**Hand-over note: visit to the regional health service's prosthetics centres**

They fit adults who have lost a hand below the elbow. They want a myoelectric forearm prosthesis: a socket with a powered hand, run by the wearer's own muscle signals. They will order 300 a year under a four-year tender. Every socket fits one wearer, from a limb scan that the centres send us.

What they ask for:
- A pinch of 70 N at the fingertips, and a side grip for cards and keys. It takes anything up to a 100 mm jar and closes from wide open within 0.8 s. A grip stays closed without current.
- 2 kg carried in the hand and turned over. The hand turns at least 140° each way, half a turn within 1.5 s.
- A wrist that bends at least 65° toward the palm and 40° back, and stays where it is put.
- At most 1.4 kg complete. The forearm is at most 105 mm deep, for a jacket sleeve; the palm at most 95 mm across the knuckles.
- A 16-hour day with 800 grips on one charge.
- The hand comes off without tools. Centres change battery and skin themselves with hand tools.
- It looks like a hand, and stands rain, kitchen splashes and sweat.
- ISO 22523, and ISO 10993 on the skin. Nothing may move while charging.

Given sizes: the reference wearer's limb ends 128 mm short of the wrist's bending axis. The centres stock muscle electrodes of 27 × 18 × 9.5 mm, and want them used.

The tender ceiling is about €16,000 fitted, so we need a works cost near €5,500.

We have machining, laminating, moulding, thermoforming, printing, sheet work and electronics assembly in house, and regular suppliers for castings, forgings, springs, gears, drives and finishing.

# The design

**What the numbers ask**

- Pinch: 70 N at 93 mm from the knuckles is 6.5 Nm.
- Carrying: 2 kg lies about 125 mm from the wrist's bending axis, which is 2.5 Nm.
- The mechanism is the same 300 times a year, but every socket differs. Tooling can't pay on the socket.

**1. One motor closes the hand, a second only places the thumb**

With a motor in each finger, index and middle finger need 35 N × 93 mm = 3.3 Nm each. A 10 × 35 mm gear motor that fits a finger gives 19 mNm at 625 rpm. It needs a further 171:1 even without losses, so 35° of closing takes 1.6 s against the 0.8 s allowed. One larger motor is faster and cheaper.

**2. A flat motor, square to the palm**

Neck and knuckle bar leave 46 mm. A long motor would need its gearbox and an angle drive in that length. A 43 mm flat motor fits, on a 38 mm cycloidal reducer of 87:1.

- Rated: 55 mNm × 87 × 0.8 = 3.8 Nm.
- Peak: 3 A × 25 mNm/A × 87 × 0.8 = 5.2 Nm.
- The full pinch asks about 4.4 Nm (estimate), so it uses the peak briefly. A roller backstop then holds it without current, and would hold a trapped finger just as firmly with the battery flat. So before release the hand needs a way to be opened by hand, without tools or current. This need is missed, and the model has nothing for it. A catch could free the backstop's ring; it would have to hold 5.2 Nm / 87 = 60 mNm, or 10 N at the ring's edge. Still to be worked out: whether the fingers can then push the reducer backward, and how a button under the glove is found at once but never pressed by chance.

**3. Two grips from one crank**

Fingers and thumb each have a 6 mm throw, 56° apart. From wide open, 151° one way brings the thumb in first, for the pinch. The other way, 140° brings the fingers in first, for the side grip. The thumb's throw is a 17 mm cam, so that its link clears the fingers' crank pin all the way round.

**4. Sharing the pull, and giving way to knocks**

- A rocker pulls index and middle finger. With a 16 mm lever the links carry 70 × 93 / 16 = 407 N, or about 230 N each at their slant.
- Each link is 1.5 mm wire rope in a 5 mm TPU jacket: strong in tension, breaking near 1.2 kN, and it bows under a knock. A steel bar would pass the knock on to the crank.
- The thumb's link is too short to bend, so it is steel with a spherical bearing.
- Pins in the middle finger and the ring finger's root carry ring and little finger along. These two are silicone on nylon roots, and yield to what they meet.
- Index and middle finger turn on 5 mm pins in bushes 10 mm long.

**5. A thumb that stays where it is put**

A worm on a bronze segment swings the thumb 25°. The motor gives 19 mNm × 71.1 × 0.3 = 0.4 Nm, at 52°/s. The glove asks 0.2 to 0.4 Nm (estimate); the peak is 0.8 Nm. The 4.8° lead angle holds without current while friction stays above about 0.08.

Fully opposed, the thumb leans on a heel of its hinge: 70 × 95 / 15.8 = 421 N that the teeth don't see. In other positions the teeth take 414 N. On one tooth that is 414 / (6 × 0.36) = 190 MPa at the root. The bronze's grade is still to be chosen for this in fatigue, or the segment made wider.

**6. A wrist turned by motor and bent by hand**

A second powered axis like the rotation unit adds about 135 g of motor, reducer and bearing, and its rated 1.5 Nm falls short of the 2.5 Nm load. So bending is set by the other hand: a sliding plate locks nine notches, 15° apart. At 16.2 mm radius its two teeth share 152 N, or some 173 N with the hand's own weight. Even at the tip of a single tooth that bends it with only 173 × 2.1 / 1.5 = 240 MPa, against over 1,000 MPa for hardened 420.

Rotation gives 25 mNm × 100 × 0.6 = 1.5 Nm rated and 3 Nm peak. Two kilos ask 1.2 Nm with the wrist 15° back, 1.7 Nm straight, and 2.5 Nm bent 45°; the hand's own weight adds some 0.3 Nm. A crossed roller bearing takes the tilt, at worst 2 kg at 183 mm = 3.6 Nm with the wrist bent 45° back.

**7. Taking the hand off**

Two latches hold a 24 mm spigot. Both buttons must be pressed, 2.6 mm each, so one knock can't drop the hand. Two unequal flats let it on one way round.

**8. Battery inside the sleeve limit**

Between the limb's end and the rotation unit only 37 mm are free, and the battery is 75 mm long. Under the 90 mm deep forearm it would make 108 mm. It lies on top instead, over the tapering limb, under a screwed cover. A plain lap would leave a 0.1 mm gap to battery and controller all round. So the cover squeezes a closed-cell foam strip, 2.5 mm wide, from 2 to 1.1 mm, in a step 1 mm deep round the opening.

The socket is a 2 mm cup on the limb's form inside a 2.5 mm outer wall, with battery and controller in the room between. Hand lamination needs a plaster model, two lay-ups and trimming for each wearer. Sintering in PA12 makes cup, wall and strap loop in one piece from the scan. The €5,500 aim settles it.

**9. Four wires across a turning wrist**

With all electronics in the socket, 17 motor and sensor wires would cross the wrist. A board in the palm cuts that to supply, ground and a bus pair, through a 5 A slip ring. Eleven harnesses end in plugs; the thumb's lead crosses its axes in a slack loop. A charger on the port holds the main transistor off.

**Making, at 300 a year**

- Socket, cover, thumb, index and middle finger, finger roots, shells, tray and small fittings: sintered PA12. No tools; pin holes are reamed, and socket and cover are lacquered.
- Liner: silicone, cast in shells sintered for the wearer.
- Glove, 1.2 mm thick: four silicone mouldings, so that each leaves its form. They are vulcanised over half laps.
- Chassis, wrist, thumb hinge and carrier: milled 7075-T6, with bores reamed in line. Ring, spigot and motor flange are turned.
- Crank, rocker, crank pin, ball pins, rotor shaft, thumb link, worm and pinion: 42CrMo4. Segment, cam strap and helical wheel: phosphor bronze.
- Lock plate and latches: hardened 420 stainless. Springs are coiled, and the finger links' jackets moulded over their ropes.
- Bought: motors, reducers, bearings, bushes, slip ring, rod ends, electrodes, battery, port, pins and screws.

**Assembly and service**

1. Build the wrist with lock, springs and latches. Screw the rotor to the chassis and join both on the axle's two pins.
2. Fit the hand board, then reducer, clutch and motor, then the crank.
3. Build the thumb on the bench and pin it to the chassis.
4. Pin on index and middle finger, fit the rocker with its links from the palm side, then add ring and little finger.
5. Plug in the thumb's lead; fit shells and glove.
6. Bond and screw the rotation unit into the socket. Fit port, electrodes, liner, controller and battery, then the foam seal and the cover.
7. Latch the hand on.

Six screws open the cover, and the battery peels off its foam tape. The glove rolls off as one piece.

**Check against the brief**

- Pinch 70 N: to be tested; about 4.4 Nm needed, 5.2 Nm peak.
- Side grip: provided; card and key to be tested.
- 100 mm jar: to be tested; the opening is estimated at 120 mm.
- Closing in 0.8 s: met unloaded, 151° / 245°/s = 0.62 s.
- Grip without current: to be tested on the backstop, and on the worm's friction. If grease brings that below 0.08, the worm needs a larger pitch diameter, for a flatter lead.
- Opening by hand without current: missed, as said under 2.
- Carrying 2 kg: to be tested; 70 N at friction 0.3 on two sides holds 42 N against 20 N.
- Turning 2 kg over: to be tested with the wrist bent 45°, where it needs about 2.8 of the 3 Nm peak, and the efficiency of 0.6 is an estimate. Over half a turn the effective torque is 2.8 / √2 = 2.0 Nm against 1.5 Nm rated, so a turn of 1.5 s asks for 1.5 × (2.0 / 1.5)² − 1.5 = 1.2 s of rest, while the rotation unit's backstop holds the load without current. Turned to and fro without that rest, the motor is overloaded. This stays open: it must be rated 2.0 Nm / (100 × 0.6) = 33 mNm instead of 25, or the controller must enforce the rest.
- Rotation: met, 160° each way; half a turn takes 1.2 s unloaded.
- Wrist bend: met, 75° and 45°. Staying put: met in steps of 15°, by the teeth under 6.
- Mass 1.4 kg: estimated at 1.2 kg, perhaps up to 1.35 kg; to be weighed.
- Forearm depth: met, about 93 mm over the cover. Palm: met, about 85 mm.
- One charge: to be tested. 800 × 1.24 s × 24 W = 6.6 Wh of 16.7 Wh, which leaves 0.6 W for all else over 16 h.
- Hand off without tools, battery and skin changed with hand tools: met.
- Limb and electrodes: met; both are built in as given.
- Looks: glove and fingers are skin-coloured; wearers to judge.
- Rain, splashes, sweat: to be tested. Besides an O-ring in the coupling, the glove is the hand's only barrier. Battery and controller lie under the socket's cover, which closes on a foam seal all round.
- ISO 22523, ISO 10993: to be tested, the socket round its hatch first.
- Nothing moves on charge: by circuit; to be tested. The port's switch is the only stop button.
- €5,500: not costed; suppliers' quotes and our own hours must be added up before release. Served by the sintered socket, the single grip motor and the hand-set wrist.

design.py (build123d, millimetres) builds the pieces and their assembly, and ends with product, the parts list, where each made piece names the folder of its shop programs. Part 1 of 4:

FILE: design.py
"""Myoelectric right forearm prosthesis: socket, rotation unit, locking wrist and a gloved two-motor hand."""
import math
from functools import cache

from build123d import *


def sin(degrees):
    return math.sin(math.radians(degrees))


def cos(degrees):
    return math.cos(math.radians(degrees))


def polar(r, degrees, about=(0, 0)):
    return (about[0] + r * cos(degrees), about[1] + r * sin(degrees))


def pitch_radius(module, teeth, helix):
    return module * teeth / cos(helix) / 2


# ---------------------------------------------------------------- fits and screws
PRESS, GLUE, RUN, SLIDE, FREE = 0.02, 0.03, 0.04, 0.1, 0.3  # FREE: beside printed and laser-cut faces
END_PLAY = 0.15  # of what turns between two milled cheeks
PITCH = {2: 0.4, 2.5: 0.45, 3: 0.5, 4: 0.7}
CLEAR = {2: 2.2, 2.5: 2.7, 3: 3.2, 4: 4.5}
THREAD_DEPTH = {2: 5.5, 4: 7.1}
SUNK_HEAD = 2.24
PIN, BUSH, BUSH_LENGTH = 3, 4.5, 6
AS_PRINTED, AS_REAMED = 0.07, 0.05  # how much a hole in nylon lies under its knurled pin

# ---------------------------------------------------------------- frames
# Both frames start on the wrist's flexion axis: x toward the fingers, y toward the thumb side, z out of the back.
WRIST_HEIGHT = 187.9
FOREARM_RISE = 36
WRIST_EXTENSION = 15
ARM = Pos(0, 0, WRIST_HEIGHT) * Rot(0, -FOREARM_RISE, 0)
HAND = ARM * Rot(0, -WRIST_EXTENSION, 0)
AXIAL = ARM * Location(Plane.YZ)  # z along the forearm, x toward the thumb side, y out of the back

# ---------------------------------------------------------------- glove
GLOVE_WALL, GLOVE_LAP = 1.2, 0.6
UNDER_GLOVE = GLOVE_WALL + 0.02
SHELL_WALL = 1.4
WEB = (1.2, 2, 2)  # the web between two fingers, in walls, from the back to the palm
# Forearm frame: x, half width, underside, top. The first rows only lead the surface up to the rim.
CUFF_ROWS = [(-95, 31, -41, 23), (-79.5, 31, -38.5, 23.5), (-64, 31, -36, 24), (-48.5, 31, -33, 24.5), (-33, 31, -30.5, 25), (-16, 31, -27, 25.5), (-2, 30.5, -25, 27)]
# Hand frame: four points over the back (little to index), the thumb edge, four over the palm (index to little), the outer edge.
PALM_ROWS = [
    [(13, -22, 16), (13, -8, 22), (13, 8, 22), (11, 23, 17), (6, 32, -1), (-1, 23, -17.5), (1, 8, -25), (4, -8, -25), (7, -22, -19), (9, -32, -1)],
    [(20, -23, 14), (20, -8, 20), (20, 9, 20), (18, 25, 16), (14, 36, -1), (9, 27, -19), (9, 10, -28), (16, -8, -28), (18, -24, -21), (19, -35, -2)],
    [(28, -25, 14), (28, -9, 19), (28, 9, 20), (27, 27, 17), (22, 41, -1), (16, 33, -19), (15, 13, -32), (25, -9, -31), (28, -26, -23), (28, -38, -3)],
    [(39, -28, 14), (39, -10, 20), (39, 9, 21), (38, 28, 17), (35, 45, -1), (34, 36, -28), (34, 12, -43), (37, -11, -33), (38, -29, -24), (38, -40, -4)],
    [(50, -30, 14), (51, -11, 20), (52, 9, 22), (51, 29, 18), (49, 45, -2), (51, 36, -30), (51, 12, -44), (50, -11, -32), (49, -30, -23), (48, -41, -4)],
    [(58, -31, 14), (61, -12, 20), (63, 8, 22), (62, 29, 18), (61, 44, -4), (66, 33, -27), (65, 12, -34), (62, -11, -27), (59, -31, -20), (56, -42, -3)],
    [(65, -31, 14), (69, -12, 20), (71, 8, 21), (71, 29, 18), (72, 42, -4), (74, 31, -23), (73, 8, -23), (70, -12, -21), (66, -31, -15), (62, -41, -1)],
    [(72, -32, 14), (76, -13, 19), (78, 7, 21), (78, 28, 18), (78, 42, -6), (79, 31, -26), (78, 8, -25), (75, -13, -23), (71, -34, -17), (68, -43, 0)],
    [(81, -33, 13), (85, -13, 17), (87, 7, 17), (86, 29, 15), (86, 42, -7), (86, 31, -28), (86, 7, -27), (83, -13, -24), (79, -35, -16), (78, -43, -1)],
]
KNUCKLE_VALLEY = 1.5
# Digits: a point on the upper outline (x, z), one on the lower (x, z), y of the middle, half width; then the tip.
DIGITS = {
    "little": ([(92, 5, 87, -15, -33.5, 9.5), (104, -7, 93, -20, -34, 8.7), (113, -22, 100, -30, -34.5, 8.3), (119, -35, 104, -42, -35, 8), (121, -47, 110, -51, -35, 6.8)], (118, -35, -55)),
    "ring": ([(98, 7, 92, -22, -13.5, 10), (116, -11, 102, -26, -14, 9.4), (126, -34, 109, -41, -14, 9), (132, -55, 115, -59, -14, 8.7), (133, -68, 119, -70, -14, 7.4)], (128, -14, -77)),
    "middle": ([(100, 6, 95, -26, 7, 10.5), (120, -11, 105, -28, 7, 9.8), (130, -34, 112, -41, 7, 9.4), (135, -58, 117, -61, 7, 9), (135, -74, 121, -75, 7, 7.6)], (130, 7, -82)),
    "index": ([(99, 3, 94, -28, 28, 11), (120, -16, 106, -33, 29, 10), (131, -36, 115, -45, 30, 9.5), (139, -56, 122, -61, 31, 9), (141, -68, 128, -71, 31.5, 7.5)], (137, 32, -76)),
    "thumb": ([(57, -46, 18, -49, 31, 19), (56, -56, 23, -61, 31, 17), (58, -66, 34, -75, 32, 14), (65, -76, 47, -89, 35, 12), (73, -87, 60, -100, 38, 11),
               (79, -96, 68, -106, 41, 9), (80, -103, 74, -108, 42, 5)], (78, 42, -107)),
}
FINGERS = ("little", "ring", "middle", "index")
CUFF_RIM = 3  # rings of the glove, counted from the first cuff row
THUMB_RINGS, THUMB_POINTS, THUMB_PHASE = (9, 12), (9, 14), 110  # the patch of the palm that the thumb grows from
THUMB_BALL = 0.07  # the swell of the ball of the thumb
GLOVE_ROWS = ["none"] * CUFF_RIM + ["cuff"] * 5 + ["cuff lap"] + ["palm"] * 3 + ["fingers lap"] + ["fingers"] * 3
# Creases of the skin: their depths at points of the glove's rings
PALM_CREASE = 13, {15: 0.6, 16: 1.2, 17: 1.6, 18: 1.6, 19: 0.9}
THUMB_CREASES = [{4: 1.6, 5: 2, 6: 2, 7: 0.8}, {6: 0.8, 7: 1.4, 8: 1.2}]  # round its root, and round its neck

# The root of each digit's core: rows as above, and its heel
DIGIT_ROOTS = {
    "little": ([(80, 10, 79, -9, -32.5, 6.5), (92, 4, 88, -11, -33, 8.5)], (74, -32.5, 1)),
    "ring": ([(84, 14, 83, -11, -13.5, 8), (98, 6, 92, -15, -13.5, 9)], (76, -13.5, 2)),
    "middle": ([(85, 15, 84, -11, 7, 8), (100, 5, 95, -19, 7, 9.4)], (77, 7, 2)),
    "index": ([(84, 13, 83, -12, 28, 8), (99, 2.5, 95, -23, 28.5, 9.7)], (76, 27.5, 1)),
    "thumb": ([(58, -36, 16, -38, 31, 19), (57, -46, 18, -49, 31, 19)], (36, 31, -28)),
}
SHELL_POSTS = {"back": [(29.5, -19), (55, -19), (61, 22)], "palm": [(29.5, -19), (55, -19)]}
POST, POST_FLOOR = 6.4, 2

# ---------------------------------------------------------------- socket (forearm frame)
SOCKET_WALL, CUP_WALL, COVER_WALL, LINER_WALL = 2.5, 2, 2, 2
SOCKET_END = -49.5
FULLNESS = 2.3
# x, half width, underside, top
SOCKET_ROWS = [(-290, 38, -24, 36), (-270, 38, -27, 40), (-250, 38, -29, 42), (-230, 38, -33, 43.5), (-210, 38, -36.5, 45), (-190, 37.5, -42, 45.5), (-170, 37, -45, 45),
               (-150, 36.5, -45, 43.5), (-130, 36, -44.5, 42), (-110, 35, -44, 40), (-90, 33.5, -39, 35.5), (-70, 31, -32, 31), (-48, 27, -25.5, 24.5)]
ELBOW_TRIM = [(-283, -60), (-280, 8), (-288, 27), (-255, 60), (SOCKET_END, 60), (SOCKET_END, -60)], (0, 15, 14, 0, 0, 0)  # corners (x, z) and their radii
COVER_EDGE = [(-206, 60), (-216, 15), (-158, 8), (-78, 16), (-78, 60)], (0, 7, 100, 7, 0)
COVER_SWELL = {-230: -3.5, -210: -1, -190: 0.6, -170: 0.3, -90: -0.4, -70: -1.5}  # its crown runs out toward both ends
BAY = [(-226, 60), (-226, 27), (-198, 16), (-172, 7), (-137, 4), (-137, -33), (-146, -33), (-146, -60), (-40, -60), (-40, 60)]  # the dry room between cup and wall
HATCH = [(-200, 60), (-200, 21.5), (-94, 21.5), (-94, 60)], (0, 10, 10, 0)
SEAL_EDGE, SEAL_DEPTH = ([(-202.5, 60), (-202.5, 19), (-91.5, 19), (-91.5, 60)], (0, 12.5, 12.5, 0)), 1  # the step round the hatch, for the cover's seal
WINDOWS = [([(-265, -15), (-233, -18), (-230, 10), (-264, 12)], (11, 5, 5, 11)), ([(-213, -19), (-187, -21), (-187, 5), (-214, 3)], (4, 3, 3, 3)),
           ([(-170, -22), (-141, -24), (-141, 1), (-170, 1)], (4, 11, 11, 4))]
COVER_SCREWS = [(-207, 21), (-158, 15), (-86, 22)]  # x, z
RING_SCREWS = [(-70, 14), (-55, 13)]
LINER_SCREWS = [(-240, 27), (-158, -32)]
TRAY_SCREWS = [(-84, -34)]
SPOT_FACE, SPOT_DEPTH, DEEP_SPOT, COVER_SEAT, BOSS = 8.4, 0.3, 1, 1.4, 10
NUT_BARREL, NUT_REACH = 5.5, 4.4
STRAP_LOOP, STRAP_LOOP_TOP, STRAP_SLOT = (-229, -211, -11, 11), 48.5, (-226.3, -213.7, 38, 46.5)
PORT_AT, PORT_BOSS, PORT_RISE, PORT_CAP, PORT_NECK, PORT_DEPTH = (-71, -11), 33, 2, 27, 16, 7.4
# The outside of the liner, which follows the limb's face
LINER_ROWS = [(-308, 29, -20, 50), (-295, 29, -21, 46), (-282, 31, -22, 36), (-269, 34.8, -23.5, 36.6), (-255, 35, -25, 38.5), (-240, 35, -28, 39.3), (-222, 34.8, -31, 34),
              (-204, 34.1, -32.5, 24), (-186, 33.7, -33.5, 15.8), (-168, 33.3, -33, 13.5), (-153, 33, -33, 13), (-143, 32, -32, 12, 0.3), (-135, 28, -29, 9.5, 0.6),
              (-129, 20, -24, 5, 0.9), (-126, 10, -17, -2, 1)]
LINER_BAND, BAND_DEPTH = [(-260, -17), (-184, -4), (-184, 3), (-260, -10)], 0.5
LINER_TRIM = [(-279, -60), (-278, 16), (-305, 17), (-305, 43), (-280, 44), (-264, 32), (-255, 60), (-100, 60), (-100, -60)], (0, 4, 12, 12, 10, 4, 0, 0, 0)
ELECTRODES, ELECTRODE = [(-209, 1), (-164, -1)], (27, 18, 9.5)  # x, on top or underneath
ELECTRODE_PROUD, ELECTRODE_TAB, ELECTRODE_LEAD, CUSHION, SQUEEZE = 1.5, 3, 6.2, 3, 0.9
POCKET_FLOOR, POCKET_END = ELECTRODE[2] - ELECTRODE_PROUD + CUSHION - SQUEEZE, ELECTRODE[0] / 2 + ELECTRODE_TAB + FREE
BATTERY, BATTERY_CROWN, BATTERY_BED = (75, 50, 18), 49, Pos(-108.7, 0, 17.8) * Rot(0, 3, 0)  # the middle of its lower front edge
SHELVES, SHELF, PAD = (-62, -36), 9, 2
CONTROLLER_AT, CONTROLLER, BOARD = (-107, 0, -23.5), (28, 53), 1.6
CONTROLLER_HOLES = [(2, -21.5), (2, 21.5)]
TRAY_DROP, TRAY_FOOT, TRAY_EDGE = 3.5, 5, [(-112, 24.5), (-102, 24.5), (-86, 14)]

# ---------------------------------------------------------------- rotation unit (axial frame)
RING_OD, RING_REAR, RING_BORE, ROTATOR = 46, -75, 36, 44
OUTPUT_BEARING, OUTPUT_BEARING_Z = (20, 36, 8), -58.5  # crossed rollers, which take the tilt of the hand
BEARING_FRONT, BEARING_SEAT = OUTPUT_BEARING_Z + OUTPUT_BEARING[2], OUTPUT_BEARING[0] + PRESS / 2
RING_FACE = RING_REAR + 0.2  # clear of the reducer's flange, so that its screws clamp the bearing's outer ring
RING_OUTSIDE = [(RING_OD - 1, RING_FACE), (RING_OD, RING_FACE + 0.5), (RING_OD, SOCKET_END - 0.5), (RING_OD - 1, SOCKET_END)]
RING_INSIDE = [(RING_BORE + 0.6, RING_FACE), (RING_BORE, RING_FACE + 0.3), (RING_BORE, BEARING_FRONT), (32, BEARING_FRONT), (32, SOCKET_END)]
RING_BOLTS = [polar(20, 45 + 90 * k) for k in range(4)]
SPIGOT_BOLTS = [polar(5.8, 45 + 90 * k) for k in range(4)]
ROTATOR_FLANGES, ROTATOR_REAR, ROTATOR_RATIO = (2, 1.5), -89, 100
PLUG_BOLTS, PLUG_STEM = [(-7, 0), (7, 0)], 6

# ---------------------------------------------------------------- coupling and wrist (axial frame)
OVAL, NOSE = (46, 40, 17), 29
NOSE_END, COUPLING_REAR, BASE_REAR, BASE_RECESS, BASE_FLOOR, BASE_TOP = -46.5, -38, -28.5, -23, -19.8, -18.2
COVER_FRONT, COVER_WEB, COVER_HOLE = -35, 2, 2.9  # ISO 273 medium, as the holes are printed
SPIGOT, SPIGOT_NECK, SPIGOT_BORE, SPIGOT_FLOOR, SPIGOT_TIP = 24, 19.6, 16, -54.5, BASE_RECESS - 0.3
SPIGOT_PLAY, SPIGOT_FLATS = 0.06, (-9.4, 10)  # unequal, so that the hand goes on one way round
SEAL_CORD, MOUTH = 1, 1.55  # the mouth's chamfer squeezes an O-ring, which holds the latches up against the spigot's head
LATCH_SHEET, LATCH_THICK = 3, 2.9
LATCH_BED = BASE_REAR - LATCH_THICK - SLIDE / 2
SPIGOT_OUTSIDE = [(19.4, SPIGOT_TIP), (SPIGOT - SPIGOT_PLAY, BASE_REAR + 0.4), (SPIGOT - SPIGOT_PLAY, BASE_REAR), (SPIGOT_NECK, BASE_REAR), (SPIGOT_NECK, LATCH_BED - 0.2),
                  (SPIGOT - SPIGOT_PLAY, LATCH_BED - 0.2), (SPIGOT - SPIGOT_PLAY, NOSE_END), (NOSE, NOSE_END), (NOSE, NOSE_END - 2), (23, NOSE_END - 2),
                  (23, BEARING_FRONT), (BEARING_SEAT, BEARING_FRONT), (BEARING_SEAT, OUTPUT_BEARING_Z + 0.5), (19, OUTPUT_BEARING_Z)]
SPIGOT_INSIDE = [(SPIGOT_BORE + 1, SPIGOT_TIP), (SPIGOT_BORE, SPIGOT_TIP - 0.5), (SPIGOT_BORE, SPIGOT_FLOOR), (7, SPIGOT_FLOOR), (7, OUTPUT_BEARING_Z)]
WRIST_BOLTS = [(8, 16.6), (-8, 16.6), (-8, -16.6), (8, -16.6)]
LATCH_TRAVEL, LATCH_PLAY, LATCH_ARM, LATCH_TAIL = 2.6, 0.2, (10.3, 13.5), -19.5
LATCH_HOOK, LATCH_STEM, LATCH_TAB = (-13.5, -10), (15.1, 18.5), (LATCH_PLAY, LATCH_PLAY + 4, 27.6)
LATCH_SPRING_Y, LATCH_SPRING_SEAT = 6, -21
LATCH_COIL, LOCK_COIL, DETENT_COIL = (2.5, 0.35), (3, 0.35), (2.8, 0.45)  # outside, wire
BUTTON, BUTTON_X = 8, (25.8, 28.6)
JACK, JACK_BOLTS, BUS_HOLE, WIRE_WAY, GROMMET = 14, [(-3.5, 3.8), (3.5, -3.8)], (-4.4, -3.8), 4.2, 4
PLUG_TIP, JACK_MOUTH = BASE_RECESS - 8, BASE_RECESS - 18  # the spigot is guided over 7 mm before the contacts meet
LUG_X, LUG_RADIUS, AXLE, AXLE_BUSH = (15.6, 20.6), 6, 5, 7
LOCK_THICK, LOCK_HALF, LOCK_TRAVEL, LOCK_ENDS, LOCK_BUTTON = 1.5, 11.2, 4.5, (-28.5, 24), 2
LOCK_TEETH, TOOTH, TOOTH_POINT = [(-15.5, -11.3), (6.7, 10.9)], 1.8, 1.2
LOCK_SPRING_SEAT, LOCK_SPRING_Z = 3.5 - LUG_X[1], BASE_FLOOR + 1.9
DETENT_AT, DETENT_BALL, DETENT_SEAT, DETENT_FLOOR = (13.5, -8.8), 3, 2, -27.4
LOCK_WINDOWS = [(-LUG_X[1] - LOCK_TRAVEL, -LUG_X[0]), (LUG_X[0] - LOCK_TRAVEL, LUG_X[1])]
CORNER_RELIEF, LOCK_CORNERS = 2.2, [(x, side * (LUG_RADIUS - 0.6)) for x0, x1 in LOCK_WINDOWS for x in (x0 + 0.7, x1 - 0.7) for side in (-1, 1)]
DETENT_SEATS = [DETENT_AT, (DETENT_AT[0] - LOCK_TRAVEL, DETENT_AT[1])]
DETENT_Z = BASE_FLOOR - math.sqrt(DETENT_BALL ** 2 - DETENT_SEAT ** 2) / 2
GUIDE_THICK, GUIDE_EDGE = 1, 7
FLEXION, EXTENSION, NOTCH_STEP, NOTCH_RADIUS, SHOULDER = 75, 45, 15, 16.2, 11.5
ROTOR_RADIUS, ROTOR_HALF, CHEEK = 18, LUG_X[0] - SLIDE / 2, 4  # hand frame
ROTOR_CHEEKS, BRIDGE_X, BRIDGE_LIP, LIP_ROOM = [(-ROTOR_HALF, CHEEK - ROTOR_HALF), (6.8, 6.8 + CHEEK)], (9.5, 13.5), (1, 2.5), 0.12
NECK_SCREWS, NECK_POST, NECK_TOP, ROTOR_WIRE_HOLE = [(1.5, -4.2), (1.5, 5.2)], (BRIDGE_X[1], 19.5, -4.5, 10), 9, (-8.2, 5.2)
NECK_CORE = 10  # the lower screw's core hole runs out into the reducer's seat
COIL_WIRE, COIL_RADIUS, COIL_PITCH, COIL_TURNS, COIL_END, COIL_LEGS = 2, 8, 2.15, 5, 5.5, (13, 22.7)
LEG_HOLE, ARBOR = COIL_WIRE + 0.4, 12.6
COIL_WRAP = 360 * COIL_TURNS - WRIST_EXTENSION
COIL_START = COIL_END - COIL_PITCH * COIL_WRAP / 360
INDEX_SWITCH, MAGNET = (8, 4, 1.6), (3, 2)
ROTATION_INDEX = RING_OD / 2 + 1.2  # how far from the forearm's axis its magnet and switch lie

# ---------------------------------------------------------------- chassis and main drive (hand frame)
DRIVE_AT = (42, 3)
CHASSIS_Z, PIVOT_Z, EYE_RADIUS = (-8, 2.5), -1.5, 4
REDUCER, REDUCER_Z, REDUCER_PILOT, REDUCER_RIM, REDUCER_OUTPUT, GRIP_RATIO = 38, (-5.5, 2), 27, 1, 23, 87
REDUCER_BOLTS = [polar(16, 30 + 60 * k) for k in range(6)]
FLANGE_TOP, HUB, CLUTCH, CLUTCH_TOP, MOTOR_BEARING, MOTOR_BEARING_Z = 4.2, 15, 12, 5, (3, 7, 3), 5.5  # 683
HUB_TOP = MOTOR_BEARING_Z + 2 * MOTOR_BEARING[2]
BELL, BELL_Z = 43, (5.4, 13.5)
FLANGE_OUTSIDE = [(HUB - 0.8, HUB_TOP), (HUB - RUN, HUB_TOP - 0.4), (HUB - RUN, FLANGE_TOP), (REDUCER - SLIDE, FLANGE_TOP), (REDUCER - SLIDE, REDUCER_RIM)]
FLANGE_INSIDE = [(7.6, HUB_TOP), (7 - PRESS / 2, HUB_TOP - 0.3), (7 - PRESS / 2, MOTOR_BEARING_Z), (6, MOTOR_BEARING_Z), (6, CLUTCH_TOP), (CLUTCH, CLUTCH_TOP), (CLUTCH, REDUCER_Z[1] + SLIDE),
                 (REDUCER_PILOT, REDUCER_Z[1] + SLIDE), (REDUCER_PILOT, REDUCER_RIM + 0.3), (REDUCER_PILOT + 0.6, REDUCER_RIM)]
ROTOR_SEAT, ROTOR_FLATS = MOTOR_BEARING[0] + PRESS / 4, 2.5  # m5
ROTOR_SHAFT = [(2.5, BELL_Z[1]), (ROTOR_SEAT, BELL_Z[1] - 0.25), (ROTOR_SEAT, MOTOR_BEARING_Z), (4, MOTOR_BEARING_Z), (4, CLUTCH_TOP - 1.8)]
MOTOR_LEAD, CLIP_SCREW, CLIP_REACH, CLIP_FOOT, CLIP_BUNDLE = (67.5, 10, 5), (17.4, 8.6), 3.8, 1.6, 1.9
THROW, FINGER_THROW_ANGLE, THUMB_THROW_ANGLE = 6, -40, 16  # the thumb's throw is a cam, so that its link clears the fingers' pin all the way round
CRANK, CRANK_FACE, CAM, CAM_FACE, CRANK_PIN = 21, -11.4, 17, -14.5, 4
CRANK_DOWEL = 3  # the crank pin runs on into the reducer's output flange and takes its torque
CRANK_BOLTS = [polar(7, THUMB_THROW_ANGLE + a) for a in (10, 130, 230)]
GRIP_RANGE, GRIP_OPEN = (-61, 230), 90  # both pinches squeezed shut; wide open
CRANK_INDEX, CRANK_MAGNET_Z = 180, -9  # the magnet passes the switch when the hand is wide open
ROCKER_THICK, ROCKER_PINS, ROCKER_EYE = 3, [(5, 8), (5, -8)], (4.5, 3.2)
ROCKER_FACE = CAM_FACE - SLIDE - ROCKER_THICK
ROCKER_BUSH, ROCKER_HUB = 6, ROCKER_THICK - 8  # the hub reaches past the links, so that their pull does not tilt the rocker
CLIP_Z = ROCKER_FACE + ROCKER_HUB - SLIDE
CRANK_PIN_PROFILE = [(3.4, CLIP_Z - 1.7), (CRANK_PIN, CLIP_Z - 1.4), (CRANK_PIN, CLIP_Z - 0.65), (3.2, CLIP_Z - 0.65), (3.2, CLIP_Z), (CRANK_PIN, CLIP_Z),
                     (CRANK_PIN, REDUCER_Z[0] + CRANK_DOWEL - 0.3), (3.4, REDUCER_Z[0] + CRANK_DOWEL)]
BALL, BALL_WIDTH, ROD_END, ROD_END_WIDTH, SHANK, SHANK_END, ROPE, SWAGE = 6, 4.6, 8.6, 2.6, 3, 11.5, 1.5, 7
JACKET = 5  # 64 Shore D: the finger links push with 30 N each before they bow
BALL_PIN_PROFILE = [(2.5, BALL_WIDTH + ROCKER_THICK - 0.2), (PIN, BALL_WIDTH + ROCKER_THICK - 0.5), (PIN, 0), (4.5, 0), (4.5, -0.8)]
STRAP, STRAP_Z, STRAP_THICK = 26, -13, 3
FORK_AT, FORK_HALF, FORK_RADIUS, FORK_PIN, FORK_PRESS = 19.8, 4, 3, 2.5, 0.015  # the strap's fork stays outside the sweep of crank and rocker
SWIVEL, SWIVEL_BALL, SWIVEL_WIDTH, SWIVEL_EYE = 7, 5.4, 4, 4.8  # the spherical bearing of the thumb's link
KNUCKLES = {"little": (76.3, -32.5, 0), "ring": (84, -13.5, 0), "middle": (84, 7, 0), "index": (83, 28, 6)}  # x, y, skew
KNUCKLE_BAR = (66, 72)
KNUCKLE_PIN, KNUCKLE_BUSH, KNUCKLE_EYE = 5, 7, 5
PIVOTS = {"little": (PIN, BUSH, BUSH_LENGTH, EYE_RADIUS),  # pin, bush, its length, radius of the lug; the lugs of ring and middle finger are reamed in line
          **{name: (KNUCKLE_PIN, KNUCKLE_BUSH, length, KNUCKLE_EYE) for name, length in (("ring", 5), ("middle", 10), ("index", 10))}}
ROOT_HALF, ROOT_HUB = {"little": 6.2, "ring": 7.5, "middle": 9.2, "index": 10}, {"little": 4, "ring": 7.5, "middle": 8, "index": 8}
INDEX_BEVEL = [(40, 0.6), (10, 9.4)]  # its outer cheek falls away under the glove: diameter, distance from the middle
FINGER_LEVER, FINGER_LEVER_LEAD, LINK_SKEW = 16, 8, {"index": 20, "middle": 18}
LINK_SLOT, LINK_SLOT_HALF = [(5, 1, 2), (-14, 7, 6), (-9, -12, 6), (2, -8, 5)], 3.3  # circles round the link's eye; the slot runs out through the front of the lobe
DRAG_PINS = {"middle": (91, 21.3, -9.5, 4, 32), "ring": (80.5, -17.2, -9, PIN, 12)}  # x, first y, z, diameter, length, in the finger that they are pressed into
CARRIED = {"ring": ("middle", -7), "little": ("ring", -27.5), "index": ("middle", 18.9)}  # whose pin a finger rides on, and at which y
LOBE, DRAG_SLOT, DRAG_PLAY = 5, (-4.1, 1.5), {"index": 0.2, "ring": 0.1, "little": 0.2}
SOFT_FROM, SOFT_SLOPE = {"ring": (100.5, -13.7, -10), "little": (90.5, -33.2, -4.5)}, 50  # where these two fingers turn from nylon to rubber
TANG, TANG_LENGTH, TANG_ROOM, BARB = 7, 12, 12.5, 0.3
HAND_BOARD_Y, HAND_BOARD_HOLES = -23.5, [(x, sum(CHASSIS_Z) / 2) for x in (32.5, 61)]
HAND_BOARD_EDGE = [(14, -15), (28, -19), (58, -19), (64.2, -13), (64.2, 2), (66, 3.8), (66, 13.6), (48, 13.3), (26, 8.9), (12, 8.6), (12, -2)]  # x, z

# ---------------------------------------------------------------- thumb
THUMB_AXIS_ANGLE, THUMB_AXIS_OFFSET = 30, 27
HINGE_LUGS, HINGE_BAY = [(-14.2, -9.2), (13.2, 18.2)], 6  # along the closing axis
HINGE_X, HINGE_HALF = (-8.1, 12.1), 3
THUMB_LINK_AT, THUMB_LINK_SLOT = (-2, -11.8), (-5.2, 1.2, -17.8, -4.8)
THUMB_PIVOT, PIVOT_PIN, PIVOT_BOSS, THUMB_LEAN, THUMB_SWING = (5, -21), 4, 4.5, 30, 25
PRESSURE_ANGLE, BACKLASH = 20, 0.03
WORM_MODULE, SEGMENT_TEETH, WORM_LEAD_ANGLE, WORM_PITCH_D = 1, 32, 4.8, 12
WORM_LEAD = round(math.pi * WORM_MODULE / cos(WORM_LEAD_ANGLE), 3)
WORM_OD, WORM_ROOT, WORM_GROOVE = WORM_PITCH_D + 2 * WORM_MODULE, WORM_PITCH_D - 2.5 * WORM_MODULE, 0.7
SEGMENT_WIDTH, SEGMENT_SPAN, SEGMENT_BACKING = 6, (-28, 50.5), 2
SEGMENT_SCREWS = [polar(10, a) for a in (-12, 35)]
WORM_Y, WORM_Z = -pitch_radius(WORM_MODULE, SEGMENT_TEETH, WORM_LEAD_ANGLE) - WORM_PITCH_D / 2, HINGE_HALF - SEGMENT_BACKING - SEGMENT_WIDTH / 2
BOSS_Z = (WORM_Z - SEGMENT_WIDTH / 2, HINGE_HALF)
HELICAL_MODULE, HELIX, WHEEL_TEETH, PINION_TEETH, HELICAL_WIDTH, WHEEL_SEAT = 0.4, 45, 20, 9, 3.5, 7
MOTOR_X, MOTOR_Z = -12, WORM_Z + pitch_radius(HELICAL_MODULE, WHEEL_TEETH + PINION_TEETH, HELIX) + 0.03
WORM_ENDS, WORM_NECK, WORM_CHAMFER, THRUST = (MOTOR_X - HELICAL_WIDTH / 2, 4.4), (9, -5), 1.3, 0.5  # THRUST: the flange of each bush
WORM_PROFILE = [(WHEEL_SEAT - 0.6, WORM_ENDS[0]), (WHEEL_SEAT + PRESS, WORM_ENDS[0] + 0.3), (WHEEL_SEAT + PRESS, WORM_ENDS[0] + HELICAL_WIDTH), (WORM_NECK[0], WORM_ENDS[0] + HELICAL_WIDTH), WORM_NECK,
                (WORM_OD - 2 * WORM_CHAMFER, WORM_NECK[1]), (WORM_OD, WORM_NECK[1] + WORM_CHAMFER), (WORM_OD, WORM_ENDS[1] - WORM_CHAMFER), (WORM_OD - 2 * WORM_CHAMFER, WORM_ENDS[1])]
CARRIER_FOOT, CARRIER_SLOT, CARRIER_WALL, CARRIER_Z = -29.5, -16.9, 2.9, (BOSS_Z[0] - 2, BOSS_Z[1] + 2)
WORM_WINDOW = (WORM_ENDS[0] - THRUST - END_PLAY / 2, WORM_ENDS[1] + THRUST + END_PLAY / 2, CARRIER_FOOT, -14.5)
CARRIER_X = (WORM_WINDOW[0] - CARRIER_WALL, WORM_WINDOW[1] + CARRIER_WALL)
PLATE_THICK, THUMB_SCREWS = 3, [(-3.8, 9.6), (-21.4, -2), (-2.5, -1)]  # x, z
THUMB_INSERT = 6
THUMB_MOTOR, THUMB_MOTOR_LENGTH, THUMB_MOTOR_NOSE, THUMB_SHAFT, THUMB_OUTLET = 10, 35, 7, 2, 16
THUMB_LEAD = polar(6.7, 160, (MOTOR_X, MOTOR_Z))
PLATE_FACE, PINION_ROOM = CARRIER_FOOT - PLATE_THICK, -19.5
PLATE_EDGE = [(CARRIER_X[1], CARRIER_Z[0]), (CARRIER_X[1], CARRIER_Z[1]), (-1, 14), (-19, 14), (-25, 7), (-25, CARRIER_Z[0])], (0, 0, 5, 5, 8, 5)

# ---------------------------------------------------------------- plugs: the nets from pin 1 on
BATTERY_PINS, PORT_PINS, BUS_PINS = ("PACK", "GND", "NTC"), ("CHARGE", "GND", "ON", "NTC"), ("VBAT", "GND", "CANH", "CANL")
MOTOR_PINS, THUMB_PINS = ("U", "HALL1", "V", "HALL2", "W", "HALL3", "GND", "+3V3"), ("THUMB1", "THUMB2", "GND", "+3V3", "TRACK_A", "TRACK_B")
ELECTRODE_PINS, INDEX_PINS = [(f"V{muscle}", "GND", muscle) for muscle in ("EXTENSOR", "FLEXOR")], ("+3V3", "GND", "INDEX")

EGG, EGG_LENGTH, EGG_AT, EGG_AXIS = 46, 55, (97.8, 33, -78.6), (0.82, -0.15, 0.55)

# ---------------------------------------------------------------- places in the hand frame
DRIVE = Pos(*DRIVE_AT)
HINGE = DRIVE * Rot(0, 0, THUMB_AXIS_ANGLE) * Pos(0, THUMB_AXIS_OFFSET, PIVOT_Z) * Rot(90, 0, 0)  # x along the closing axis, z toward the crank
CARRIER_ON_HINGE = Pos(*THUMB_PIVOT) * Rot(0, 0, THUMB_LEAN)  # x along the worm, -y along the thumb
SEGMENT_ON_HINGE = CARRIER_ON_HINGE * Pos(0, 0, WORM_Z) * Rot(0, 0, -90)
CARRIER = HINGE * CARRIER_ON_HINGE
ACROSS = Rot(-90, 0, 0)  # turns z onto y
LENGTHWISE = Rot(0, 90, 0)  # turns z onto x
LINK_PIN_AT = polar(FINGER_LEVER, FINGER_LEVER_LEAD - 90)


def knuckle(name):
    x, y, skew = KNUCKLES[name]
    return Pos(x, y, PIVOT_Z) * Rot(0, 0, skew)


def link_pin(name):
    return knuckle(name) * Pos(LINK_PIN_AT[0], 0, LINK_PIN_AT[1]) * Rot(0, 0, LINK_SKEW[name])


def soft_root(name):
    """The face that a rubber finger stands on; z runs along the finger."""
    return Pos(*SOFT_FROM[name]) * Rot(0, 90 + SOFT_SLOPE, 0)


def drag_pin(driver):
    return Pos(*DRAG_PINS[driver][:3]) * Rot(90, 0, 0)


def rocker_place(tilt):
    return DRIVE * Pos(*polar(THROW, FINGER_THROW_ANGLE), ROCKER_FACE) * Rot(0, 0, tilt)


def finger_links(tilt):
    return {name: ((rocker_place(tilt) * Pos(*pin, -BALL_WIDTH / 2)).position, link_pin(name).position) for name, pin in zip(("index", "middle"), ROCKER_PINS)}


ROCKER_TILT = 0  # the rocker settles where two equal links reach both fingers
for _ in range(12):
    ROCKER_TILT += 3.5 * sum(way * (b - a).length for way, (a, b) in zip((-1, 1), finger_links(ROCKER_TILT).values()))
ROCKER = rocker_place(ROCKER_TILT)
LINKS = finger_links(ROCKER_TILT)
LINK_LENGTH = {name: (b - a).length for name, (a, b) in LINKS.items()}
FINGER_JACKET = LINK_LENGTH["index"] - 2 * SHANK_END
CAM_AT, SWIVEL_AT = Vector(*polar(THROW, THUMB_THROW_ANGLE, DRIVE_AT), STRAP_Z), (HINGE * Pos(*THUMB_LINK_AT)).position
CAM_STRAP = Plane(CAM_AT, x_dir=(SWIVEL_AT.X - CAM_AT.X, SWIVEL_AT.Y - CAM_AT.Y, 0), z_dir=(0, 0, 1))
THUMB_LINK_SPAN = SWIVEL_AT - CAM_STRAP.from_local_coords((FORK_AT, 0, 0))
THUMB_LINK = Location(Plane(SWIVEL_AT - THUMB_LINK_SPAN, x_dir=THUMB_LINK_SPAN, z_dir=CAM_STRAP.y_dir))  # z along the fork's pin
CRANK_MAGNET = Rot(0, 0, CRANK_INDEX - GRIP_OPEN) * Pos(CRANK / 2, 0, CRANK_MAGNET_Z) * Rot(0, -90, 0)  # on the crank; z runs inward


# ================================================================ free-form surfaces
def mix(*terms):
    """The weighted sum of points."""
    return tuple(sum(w * p[i] for w, p in terms) for i in range(3))


class Cage:
    """A closed net of four-sided fields, with a smooth subdivision surface through its points."""

    def __init__(self):
        self.points, self.fields, self.webs, self.creases = [], [], {}, []

    def ring(self, points):
        self.points += points
        return list(range(len(self.points) - len(points), len(self.points)))

    def bridge(self, a, b, zone, row=0, skip=()):
        self.fields += [((a[k - 1], b[k - 1], b[k], a[k]), (zone, row, (k - 1) % len(a))) for k in range(len(a)) if (k - 1) % len(a) not in skip]

    def close(self, ring, tip, zone):
        pole = self.ring([tip])[0]
        self.fields += [((ring[k - 1], pole, ring[k + 1], ring[k]), (zone, -1, k)) for k in range(0, len(ring), 2)]

    def tube(self, ring, rows, tip, zone, phase=-45):
        for k, row in enumerate(rows):
            last, ring = ring, self.ring(digit_ring(row, len(ring), phase))
            self.bridge(last, ring, zone, k)
        self.close(ring, tip, zone)

    def handles(self, targets):
        """Bezier points of the surface through the targets: one in each corner of a field, and two on each edge."""
        fans = {}
        for quad, _ in self.fields:
            for k in range(4):
                fans.setdefault(quad[k], []).append((quad[k - 3], quad[k - 2], quad[k - 1]))
        net = list(targets)
        for _ in range(30):
            for v, fan in fans.items():
                n = len(fan)
                net[v] = mix(((n + 5) / n, targets[v]), *((-w / n ** 2, net[u]) for a, b, _ in fan for w, u in ((4, a), (1, b))))
        inner, edge = {}, {}
        for v, fan in fans.items():
            for a, b, c in fan:
                inner[v, a] = mix(*((w / (len(fan) + 5), net[u]) for w, u in ((len(fan), v), (2, a), (1, b), (2, c))))
            for a, _, c in fan:
                edge[v, c] = mix((0.5, inner[v, a]), (0.5, inner[v, c]))
        return targets, edge, inner, fans

    @cache
    def surface(self, depth):
        """The surface that lies so deep under the outside."""
        points, edge, _, fans = self.handles(self.points)
        out = {}
        for v, fan in fans.items():
            here = Vector(points[v])
            normal = sum(((Vector(edge[v, a]) - here).cross(Vector(edge[v, c]) - here).normalized() for a, _, c in fan), Vector())
            out[v] = tuple(Vector(normal.X, 0, normal.Z).normalized() * self.webs[v] if v in self.webs else normal.normalized())
        points, edge, inner, _ = self.handles([mix((1, point), (-depth, out[v])) if v in out else point for v, point in enumerate(points)])
        for crease in self.creases:
            for v, deep in crease.items():
                points[v] = mix((1, points[v]), (-deep, out[v]))
                edge.update({(v, u): mix((1, edge[v, u]), (-deep, out[v])) for u in crease if (v, u) in edge})
        return points, edge, inner, fans

    def curve(self, a, b, depth):
        points, edge, _, _ = self.surface(depth)
        return [points[a], edge[a, b], edge[b, a], points[b]]

    def patch(self, quad, depth):
        (a, b, c, d), (_, edge, inner, _) = quad, self.surface(depth)
        return Face.make_bezier_surface([self.curve(a, b, depth), [edge[a, d], inner[a, b], inner[b, c], edge[b, c]],
                                         [edge[d, a], inner[d, a], inner[c, d], edge[c, b]], self.curve(d, c, depth)])

    def pick(self, test):
        """The fields that pass the test, and the edges round them."""
        quads = [quad for quad, tag in self.fields if test(*tag)]
        edges = {(quad[k - 1], quad[k]) for quad in quads for k in range(4)}
        return quads, sorted(e for e in edges if e[::-1] not in edges)

    def layers(self, *plies, on=None):
        """A wall of plies, each (test, top, bottom); on: the depth of a closed surface that they are raised on or sunk into."""
        patches, sides = {(quad, on) for quad, _ in self.fields if on}, []
        for test, top, bottom in plies:
            quads, rim = self.pick(test)
            patches ^= {(quad, depth) for quad in quads for depth in (top, bottom)}
            sides += [Face.make_bezier_surface([self.curve(a, b, top), self.curve(a, b, bottom)]) for a, b in rim]
        return sewn([self.patch(*patch) for patch in sorted(patches)] + sides)

    def solid(self, depth):
        return sewn([self.patch(quad, depth) for quad, _ in self.fields])


def sewn(faces):
    return Solid(Shell(faces)).fix()


def digit_ring(row, count=8, phase=-45):
    back_x, back_z, pad_x, pad_z, y, half = row
    turns = [math.radians(phase + 360 * k / count) for k in range(count)]
    return [mix(((1 + math.cos(t)) / 2, (back_x, y, back_z)), ((1 - math.cos(t)) / 2, (pad_x, y, pad_z)), (math.sin(t), (0, half, 0))) for t in turns]


@cache
def hand_form():
    """The outside of the glove."""
    cage, rings = Cage(), []
    to_hand = lambda p: tuple(Vector(p).rotate(Axis.Y, WRIST_EXTENSION))
    for x, half, low, high in CUFF_ROWS:
        rings.append(cage.ring([to_hand(p) for p in digit_ring((x, high, x, low, 0, half), 20, -72)]))
    for row in PALM_ROWS:
        between = [mix((9 / 16, row[k - 1]), (9 / 16, row[k]), (-1 / 16, row[k - 2]), (-1 / 16, row[k - 9]),
                       (row is PALM_ROWS[-1] and 0 < k < 4, (0, 0, -KNUCKLE_VALLEY))) for k in range(10)]
        rings.append(cage.ring([p for pair in zip(between, row) for p in pair]))
    roots = []
    for name in FINGERS:  # neighbours share the three points of the web between them
        root = cage.ring(digit_ring(DIGITS[name][0][0]))
        for mine, theirs in ((0, 2), (7, 3), (6, 4)) if roots else ():
            shared = roots[-1][theirs]
            cage.points[shared], root[mine] = mix((0.5, cage.points[shared]), (0.5, cage.points[root[mine]])), shared
            cage.webs[shared] = WEB[theirs - 2]
        roots.append(root)
        cage.tube(root, DIGITS[name][0][1:], DIGITS[name][1], "fingers")
    rings.append([v for r in roots for v in r[:2]] + roots[-1][2:4] + [v for r in roots[::-1] for v in r[4:6]] + roots[0][6:])
    (first, last), (near, far) = THUMB_RINGS, THUMB_POINTS
    cage.close(rings[0][::-1], to_hand((CUFF_ROWS[0][0] - 20, 0, 0)), "none")
    for k, (a, b) in enumerate(zip(rings, rings[1:])):
        cage.bridge(a, b, GLOVE_ROWS[k], k, range(near, far) if first <= k < last else ())
    root = rings[first][near:far] + [r[far] for r in rings[first:last]] + rings[last][far:near:-1] + [r[near] for r in rings[last:first:-1]]
    midway = [mix((0.5, cage.points[v]), (0.5, p)) for v, p in zip(root, digit_ring(DIGITS["thumb"][0][0], len(root), THUMB_PHASE))]
    ball = cage.ring([mix((1 + THUMB_BALL, p), *((-THUMB_BALL / len(root), q) for q in midway)) for p in midway])
    (neck, *rows), tip = DIGITS["thumb"]
    neck = cage.ring(digit_ring(neck, len(root), THUMB_PHASE))
    cage.bridge(root, ball, "thumb lap")
    cage.bridge(ball, neck, "thumb")
    cage.tube(neck, rows, tip, "thumb", THUMB_PHASE)
    for ring, depths in zip((rings[PALM_CREASE[0]], root, neck), (PALM_CREASE[1], *THUMB_CREASES)):
        cage.creases.append({ring[k]: deep for k, deep in depths.items()})
    return cage


@cache
def digit_core(name):
    """What fills one digit of the glove."""
    cage, (rows, tip), (root_rows, heel) = Cage(), DIGITS[name], DIGIT_ROOTS[name]
    count, phase = (16, THUMB_PHASE) if name == "thumb" else (8, -45)
    ring = cage.ring(digit_ring(root_rows[0], count, phase))
    cage.close(ring[:1] + ring[:0:-1], heel, name)
    cage.tube(ring, root_rows[1:] + rows[1:], tip, name, phase)
    return cage.solid(UNDER_GLOVE if name == "thumb" else UNDER_GLOVE + SLIDE)


@cache
def oval_loft(rows, grow=0.0):
    """A smooth body along x through full ovals (x, half width, underside, top, share of the growth along x), grown all round."""
    full = lambda v: math.copysign(abs(round(v, 9)) ** (2 / FULLNESS), v)
    steps = [k + (0, 0.1, 0, -0.1)[k % 4] for k in range(17)]
    return Solid.make_loft([Wire([Edge.make_spline([Vector(x + grow * sum(lean), (half + grow) * full(sin(22.5 * k)), (low + high) / 2 - ((high - low) / 2 + grow) * full(cos(22.5 * k)))
                                                    for k in range(16)], periodic=True, parameters=steps)]) for x, half, low, high, *lean in rows])


def socket_form(grow=0.0):
    return oval_loft(tuple(SOCKET_ROWS), grow)


def liner_form(grow=0.0):
    return oval_loft(tuple(LINER_ROWS), grow)


def spot(form, start, way):
    """The plane that touches a form where a line first meets it; z points out."""
    point, normal = min(form.find_intersection_points(Axis(start, way)), key=lambda hit: (hit[0] - Vector(start)).length)
    return Plane(point, x_dir=Vector(1, 0, 0) - normal * normal.X, z_dir=normal)


@cache
def on_socket(x, z, side=-1):
    return spot(socket_form(), (x, 80 * side, z), (0, -side, 0))


def both_sides(places):
    return [on_socket(x, z, side) for side in (-1, 1) for x, z in places]


@cache
def ring_screws(row):
    """These screws point at the forearm's axis."""
    return [Plane(q.origin, x_dir=(1, 0, 0), z_dir=(0, q.origin.Y, q.origin.Z)) for q in both_sides([RING_SCREWS[row]])]


@cache
def liner_screws():
    """These screws stand midway between square to the socket and square to the liner."""
    return [Plane(q.origin, z_dir=q.z_dir + spot(liner_form(), q.origin, -q.z_dir).z_dir) for q in both_sides(LINER_SCREWS)]


def liner_depth(plane):
    """How far under this spot of the socket the liner lies."""
    return (spot(liner_form(), plane.origin, -plane.z_dir).origin - plane.origin).length


@cache
def electrode_planes():
    return [spot(liner_form(-LINER_WALL), (x, 0, 80 * side), (0, 0, -side)) for x, side in ELECTRODES]


# ================================================================ features
def rod(d, z0, z1, at=Location(), mode=Mode.ADD):
    """A round boss along the z of a place."""
    add(Location(at) * Solid.make_cylinder(d / 2, abs(z1 - z0), Plane.XY.offset(min(z0, z1))), mode=mode)


def bore(d, z0, z1, at=Location()):
    rod(d, z0, z1, at, Mode.SUBTRACT)


def blind_thread(size, at):
    bore(size, 0, THREAD_DEPTH[size], at)
    bore(size - PITCH[size], 0, THREAD_DEPTH[size] + 2 * PITCH[size], at)


def countersink(size, z, at, way=1):
    """The seat of an ISO 10642 head in a face at z that looks along way."""
    r = SUNK_HEAD * size / 2
    add(Location(at) * Solid.make_cone(r, size / 4, r - size / 4, Plane((0, 0, z), z_dir=(0, 0, -way))), mode=Mode.SUBTRACT)


def along(point, way):
    """A place whose z points that way."""
    return Location(Plane(point, z_dir=way))


def outline(points, radii=0):
    """A polygon with rounded corners."""
    turn = sum(a[0] * b[1] - a[1] * b[0] for a, b in zip(points, points[1:] + points[:1]))
    with BuildSketch() as s:
        Polygon(*(points if turn > 0 else points[::-1]), align=None)
        for point, r in zip(points, radii if isinstance(radii, tuple) else [radii] * len(points)):
            if r:
                fillet(s.vertices().sort_by_distance((*point, 0))[0], r)
    return s.sketch


def panel(x0, x1, y0, y1, r=0):
    return outline([(x0, y0), (x1, y0), (x1, y1), (x0, y1)], r)


def lever(*eyes):
    """The outline that wraps some circles (x, y, radius), listed anticlockwise."""
    corners = []
    for (x0, y0, r0), (x1, y1, r1) in zip(eyes, eyes[1:] + eyes[:1]):
        out = math.degrees(math.atan2(y1 - y0, x1 - x0) - math.acos((r0 - r1) / math.hypot(x1 - x0, y1 - y0)))
        corners += [polar(r0, out, (x0, y0)), polar(r1, out, (x1, y1))]
    with BuildSketch() as s:
        with BuildLine():
            for a, b, c in zip(corners[::2], corners[1::2], corners[2::2] + corners[:1]):
                TangentArc(b, c, tangent=Line(a, b) % 1)
        make_face()
    return s.sketch


def sector(r0, r1, a0, a1):
    with BuildSketch() as s:
        Circle(r1)
        Circle(r0, mode=Mode.SUBTRACT)
        Polygon((0, 0), *(polar(2 * r1, a) for a in (a0, (a0 + a1) / 2, a1)), align=None, mode=Mode.INTERSECT)
    return s.sketch


def slab(sketch, z0, z1, plane=Plane.XY, mode=Mode.ADD):
    """A sketch extruded between two heights over a plane."""
    return extrude(plane.offset(z0) * sketch, amount=z1 - z0, dir=plane.z_dir, mode=mode)


def pocket(sketch, z0, z1, plane=Plane.XY):
    slab(sketch, z0, z1, plane, Mode.SUBTRACT)


def turned(profile, mode=Mode.ADD):
    """A profile of (diameter, z), revolved about z."""
    revolve(Plane.XZ * outline([(d / 2, z) for d, z in profile]), Axis.Z, mode=mode)

def helical_teeth(module, teeth, helix, width, span=None):
    """Right-handed involute teeth about z, with a tooth on +x at mid width; span: the first and last tooth of a sector."""
    r = pitch_radius(module, teeth, helix)
    pressure = math.atan(math.tan(math.radians(PRESSURE_ANGLE)) / cos(helix))
    base, root, tip = r * math.cos(pressure), r - 1.25 * module, r + module
    involute = lambda a: math.tan(a) - a
    half = lambda q: math.degrees(math.pi / 2 / teeth - BACKLASH / 2 / r + involute(pressure) - involute(math.acos(min(base / q, 1))))
    flank = [max(base, root) + (tip - max(base, root)) * k / 3 for k in range(4)]
    first, last = span or (0, teeth - 1)
    with BuildSketch() as s:
        with BuildLine():
            for k in range(first, last + 1):
                mid, after = 360 * k / teeth, 360 * (k + 1) / teeth
                for side in (-1, 1):
                    Spline(*(polar(q, mid + side * half(q)) for q in flank))
                    if root < base:
                        Line(polar(root, mid + side * half(root)), polar(base, mid + side * half(base)))
                ThreePointArc(polar(tip, mid - half(tip)), polar(tip, mid), polar(tip, mid + half(tip)))
                ThreePointArc(polar(root, mid + half(root)), polar(root, (mid + after) / 2), polar(root, after - half(root)))
            if span:
                Polyline(polar(root, after - half(root)), (0, 0), polar(root, 360 * first / teeth - half(root)))
        make_face()
    twist = math.degrees(width * math.tan(math.radians(helix)) / r)
    return Solid.extrude_linear_with_rotation(Pos(0, 0, -width / 2) * Rot(0, 0, -twist / 2) * s.face(), (0, 0, -width / 2), (0, 0, width), twist)


# ================================================================ socket
def make_socket():
    ring, side = ring_screws(0) + ring_screws(1), ELECTRODE[1] / 2 + FREE
    slanted = liner_screws() + ring
    with BuildPart() as bay:
        add(socket_form(-SOCKET_WALL))
        slab(outline(BAY), -60, 60, Plane.XZ, Mode.INTERSECT)
        add(liner_form(SLIDE + CUP_WALL), mode=Mode.SUBTRACT)
        for plane in electrode_planes():
            pocket(panel(-POCKET_END - 12, POCKET_END + GROMMET, -side - CUP_WALL, side + CUP_WALL), -3, POCKET_FLOOR + CUP_WALL, plane)
        bore(RING_OD + 4, RING_REAR, SOCKET_END + 5, Plane.YZ)
        pocket(panel(RING_REAR, SOCKET_END + 5, 20, 40), -INDEX_SWITCH[1], INDEX_SWITCH[1])
        for plane in ring:
            bore(BOSS, -10, 0, plane)
        for plane in both_sides(COVER_SCREWS):
            bore(BOSS, -6.5, 0, plane)
        for plane in both_sides(TRAY_SCREWS):
            bore(BOSS, -SOCKET_WALL - 0.7, 0, plane)
        for x in SHELVES:
            pocket(panel(x, x + SHELF, -40, 40), -PAD - 1.6, -PAD, Plane(BATTERY_BED))
    with BuildPart() as hatch:
        slab(outline(*HATCH), -60, 60, Plane.XZ)
        add(socket_form(-SOCKET_WALL - 1), mode=Mode.SUBTRACT)
    with BuildPart() as step:
        slab(outline(*SEAL_EDGE), -60, 60, Plane.XZ)
        add(socket_form(-SEAL_DEPTH), mode=Mode.SUBTRACT)
    with BuildPart() as loop:
        slab(panel(*STRAP_LOOP, 2), STRAP_LOOP_TOP - 8, STRAP_LOOP_TOP)
        fillet(loop.edges().group_by(Axis.Z)[-1], 1.5)
        pocket(panel(*STRAP_SLOT, 0.8), -20, 20, Plane.XZ)
    with BuildPart() as p:
        add(socket_form())
        port = on_socket(*PORT_AT)
        add(Solid.make_cone(PORT_BOSS / 2 + 2, PORT_BOSS / 2 - 1, 10, port.offset(PORT_RISE - 10)))
        for plane in slanted:
            rod(SPOT_FACE - 0.6, -2, -SPOT_DEPTH, plane)
        add(loop.part)
        slab(outline(*ELBOW_TRIM), -60, 60, Plane.XZ, Mode.INTERSECT)
        add(liner_form(SLIDE), mode=Mode.SUBTRACT)  # the brim closes in above the condyles, and the arm hangs on it
        add(bay.part, mode=Mode.SUBTRACT)
        add(hatch.part, mode=Mode.SUBTRACT)
        add(step.part, mode=Mode.SUBTRACT)
        for window in WINDOWS:
            pocket(outline(*window), 0, 60, Plane.XZ)
        for plane in electrode_planes():
            pocket(panel(-POCKET_END, POCKET_END, -side, side, 2), -3, POCKET_FLOOR, plane)
            bore(WIRE_WAY, -1, GROMMET + 0.5, electrode_gland(plane))
        bore(RING_OD + FREE + SLIDE, RING_REAR - 5, 0, Plane.YZ)
        pocket(panel(RING_REAR - 1, 0, 20, ROTATION_INDEX + INDEX_SWITCH[2] / 2), -INDEX_SWITCH[1] / 2 - FREE, INDEX_SWITCH[1] / 2 + FREE)
        bore(PORT_NECK + 2 * FREE, -5.7, 5, port)
        for plane in both_sides(COVER_SCREWS):
            bore(5, -5.2, 1, plane)
        for plane in both_sides(TRAY_SCREWS) + slanted:
            bore(CLEAR[4], -11, 1, plane)
            bore(SPOT_FACE, -SPOT_DEPTH, 3, plane)
        for plane in ring_screws(0):
            bore(SPOT_FACE, -DEEP_SPOT, 0, plane)
        for plane in liner_screws():
            bore(NUT_BARREL + FREE, -11, NUT_REACH + 0.7 - LINER_WALL - liner_depth(plane), plane)
    return p.part


def electrode_gland(plane):
    """Where an electrode's lead leaves its pocket, through a grommet."""
    return plane.location * Pos(POCKET_END, 0, ELECTRODE_LEAD) * LENGTHWISE


def make_top_cover():
    """Sintered like the socket"""
    with BuildPart() as p:
        add(oval_loft(tuple((x, half, low, high + COVER_SWELL.get(x, 0)) for x, half, low, high in SOCKET_ROWS), COVER_WALL + SLIDE))
        slab(outline(*COVER_EDGE), -60, 60, Plane.XZ, Mode.INTERSECT)
        add(socket_form(SLIDE), mode=Mode.SUBTRACT)
        for plane in both_sides(COVER_SCREWS):
            rod(SPOT_FACE - 1, 0, 1, plane)
            bore(CLEAR[4], -2, 4, plane)
            bore(SPOT_FACE, COVER_SEAT, 4, plane)
    return p.part


def make_cover_seal():
    """Closed-cell foam strip 2 thick, drawn as the cover squeezes it"""
    with BuildPart() as p:
        slab(outline(*SEAL_EDGE) - outline(*HATCH), -60, 60, Plane.XZ)
        add(socket_form(SLIDE - 0.02), mode=Mode.INTERSECT)
        add(socket_form(0.02 - SEAL_DEPTH), mode=Mode.SUBTRACT)
    return p.part


def liner_openings():
    with BuildPart() as p:
        for plane in electrode_planes():
            slab(electrode_outline(FREE), -4, 6, plane)
        for plane in liner_screws():
            rod(NUT_BARREL, -liner_depth(plane) - 4, -liner_depth(plane) + 2, plane)
    return p.part


def liner_outside():
    with BuildPart() as band:
        slab(outline(LINER_BAND, 3), 0, 60, Plane.XZ)
        add(liner_form(-BAND_DEPTH), mode=Mode.SUBTRACT)
    with BuildPart() as p:
        add(liner_form())
        add(band.part, mode=Mode.SUBTRACT)
    return p.part


def make_liner():
    with BuildPart() as p:
        add(liner_outside())
        slab(outline(*LINER_TRIM), -60, 60, Plane.XZ, Mode.INTERSECT)
        add(liner_form(-LINER_WALL), mode=Mode.SUBTRACT)
        add(liner_openings(), mode=Mode.SUBTRACT)
    return p.part


def make_electrode_cushion():
    """Squeezed by three tenths, it presses the electrode on the skin with about 6 N."""
    with BuildPart() as p:
        slab(electrode_outline(2), 0, CUSHION)
    return p.part


def make_battery_pad():
    with BuildPart() as p:
        slab(panel(0, SHELF, -BATTERY[1] / 2, BATTERY[1] / 2, 2), 0, PAD)
    return p.part


def make_controller_tray():
    x, _, z = CONTROLLER_AT
    with BuildPart() as p:
        slab(outline(TRAY_EDGE + [(u, -v) for u, v in TRAY_EDGE[::-1]], 3), z - TRAY_DROP - 2, z - TRAY_DROP)
        for dx, y in CONTROLLER_HOLES:
            rod(5.5, z - TRAY_DROP, z, Pos(x + dx, y))
            bore(3, z - 6, z, Pos(x + dx, y))
        for plane in both_sides(TRAY_SCREWS):
            foot = plane.offset(-SOCKET_WALL - 0.7)
            rod(BOSS - 1, -TRAY_FOOT, 0, foot)
            bore(5, -TRAY_FOOT - 3, 0, foot)
            bore(2 * BOSS, 0, 5, foot)
    return p.part


def make_controller_board():
    with BuildPart() as p:
        with BuildSketch():
            RectangleRounded(*CONTROLLER, 3)
            with Locations(*CONTROLLER_HOLES):
                Circle(CLEAR[2] / 2, mode=Mode.SUBTRACT)
        extrude(amount=BOARD)
    return p.part


# ================================================================ rotation unit and coupling
def ring_tap_places():
    """Mouths of the ring's radial threads, in the axial frame."""
    return [along(Vector(q.Y, q.Z).normalized() * RING_OD / 2 + Vector(0, 0, q.X), (q.Y, q.Z, 0)) for q in (plane.origin for plane in ring_screws(0) + ring_screws(1))]


def make_lamination_ring():
    with BuildPart() as p:
        turned(RING_OUTSIDE + RING_INSIDE[::-1])
        for place in ring_tap_places():
            bore(4, -8, 1, place)
        for at in RING_BOLTS:
            blind_thread(2, Pos(*at, RING_FACE))
    return p.part


def make_coupling_spigot():
    with BuildSketch() as key:
        Circle(SPIGOT / 2 + SLIDE)
        add(panel(-SPIGOT, SPIGOT, SPIGOT_FLATS[0] + SPIGOT_PLAY / 2, SPIGOT_FLATS[1] - SPIGOT_PLAY / 2), mode=Mode.INTERSECT)
        fillet(key.vertices().filter_by(lambda v: abs(v.Y) > 1), 5)
    with BuildPart() as p:
        turned(SPIGOT_OUTSIDE + SPIGOT_INSIDE[::-1])
        pocket(panel(-SPIGOT, SPIGOT, -SPIGOT, SPIGOT) - key.sketch, COUPLING_REAR - FREE, SPIGOT_TIP)
        for at in SPIGOT_BOLTS:
            bore(CLEAR[2], OUTPUT_BEARING_Z, SPIGOT_FLOOR, Pos(*at))
    return p.part


def oval():
    return panel(-OVAL[0] / 2, OVAL[0] / 2, -OVAL[1] / 2, OVAL[1] / 2, OVAL[2])
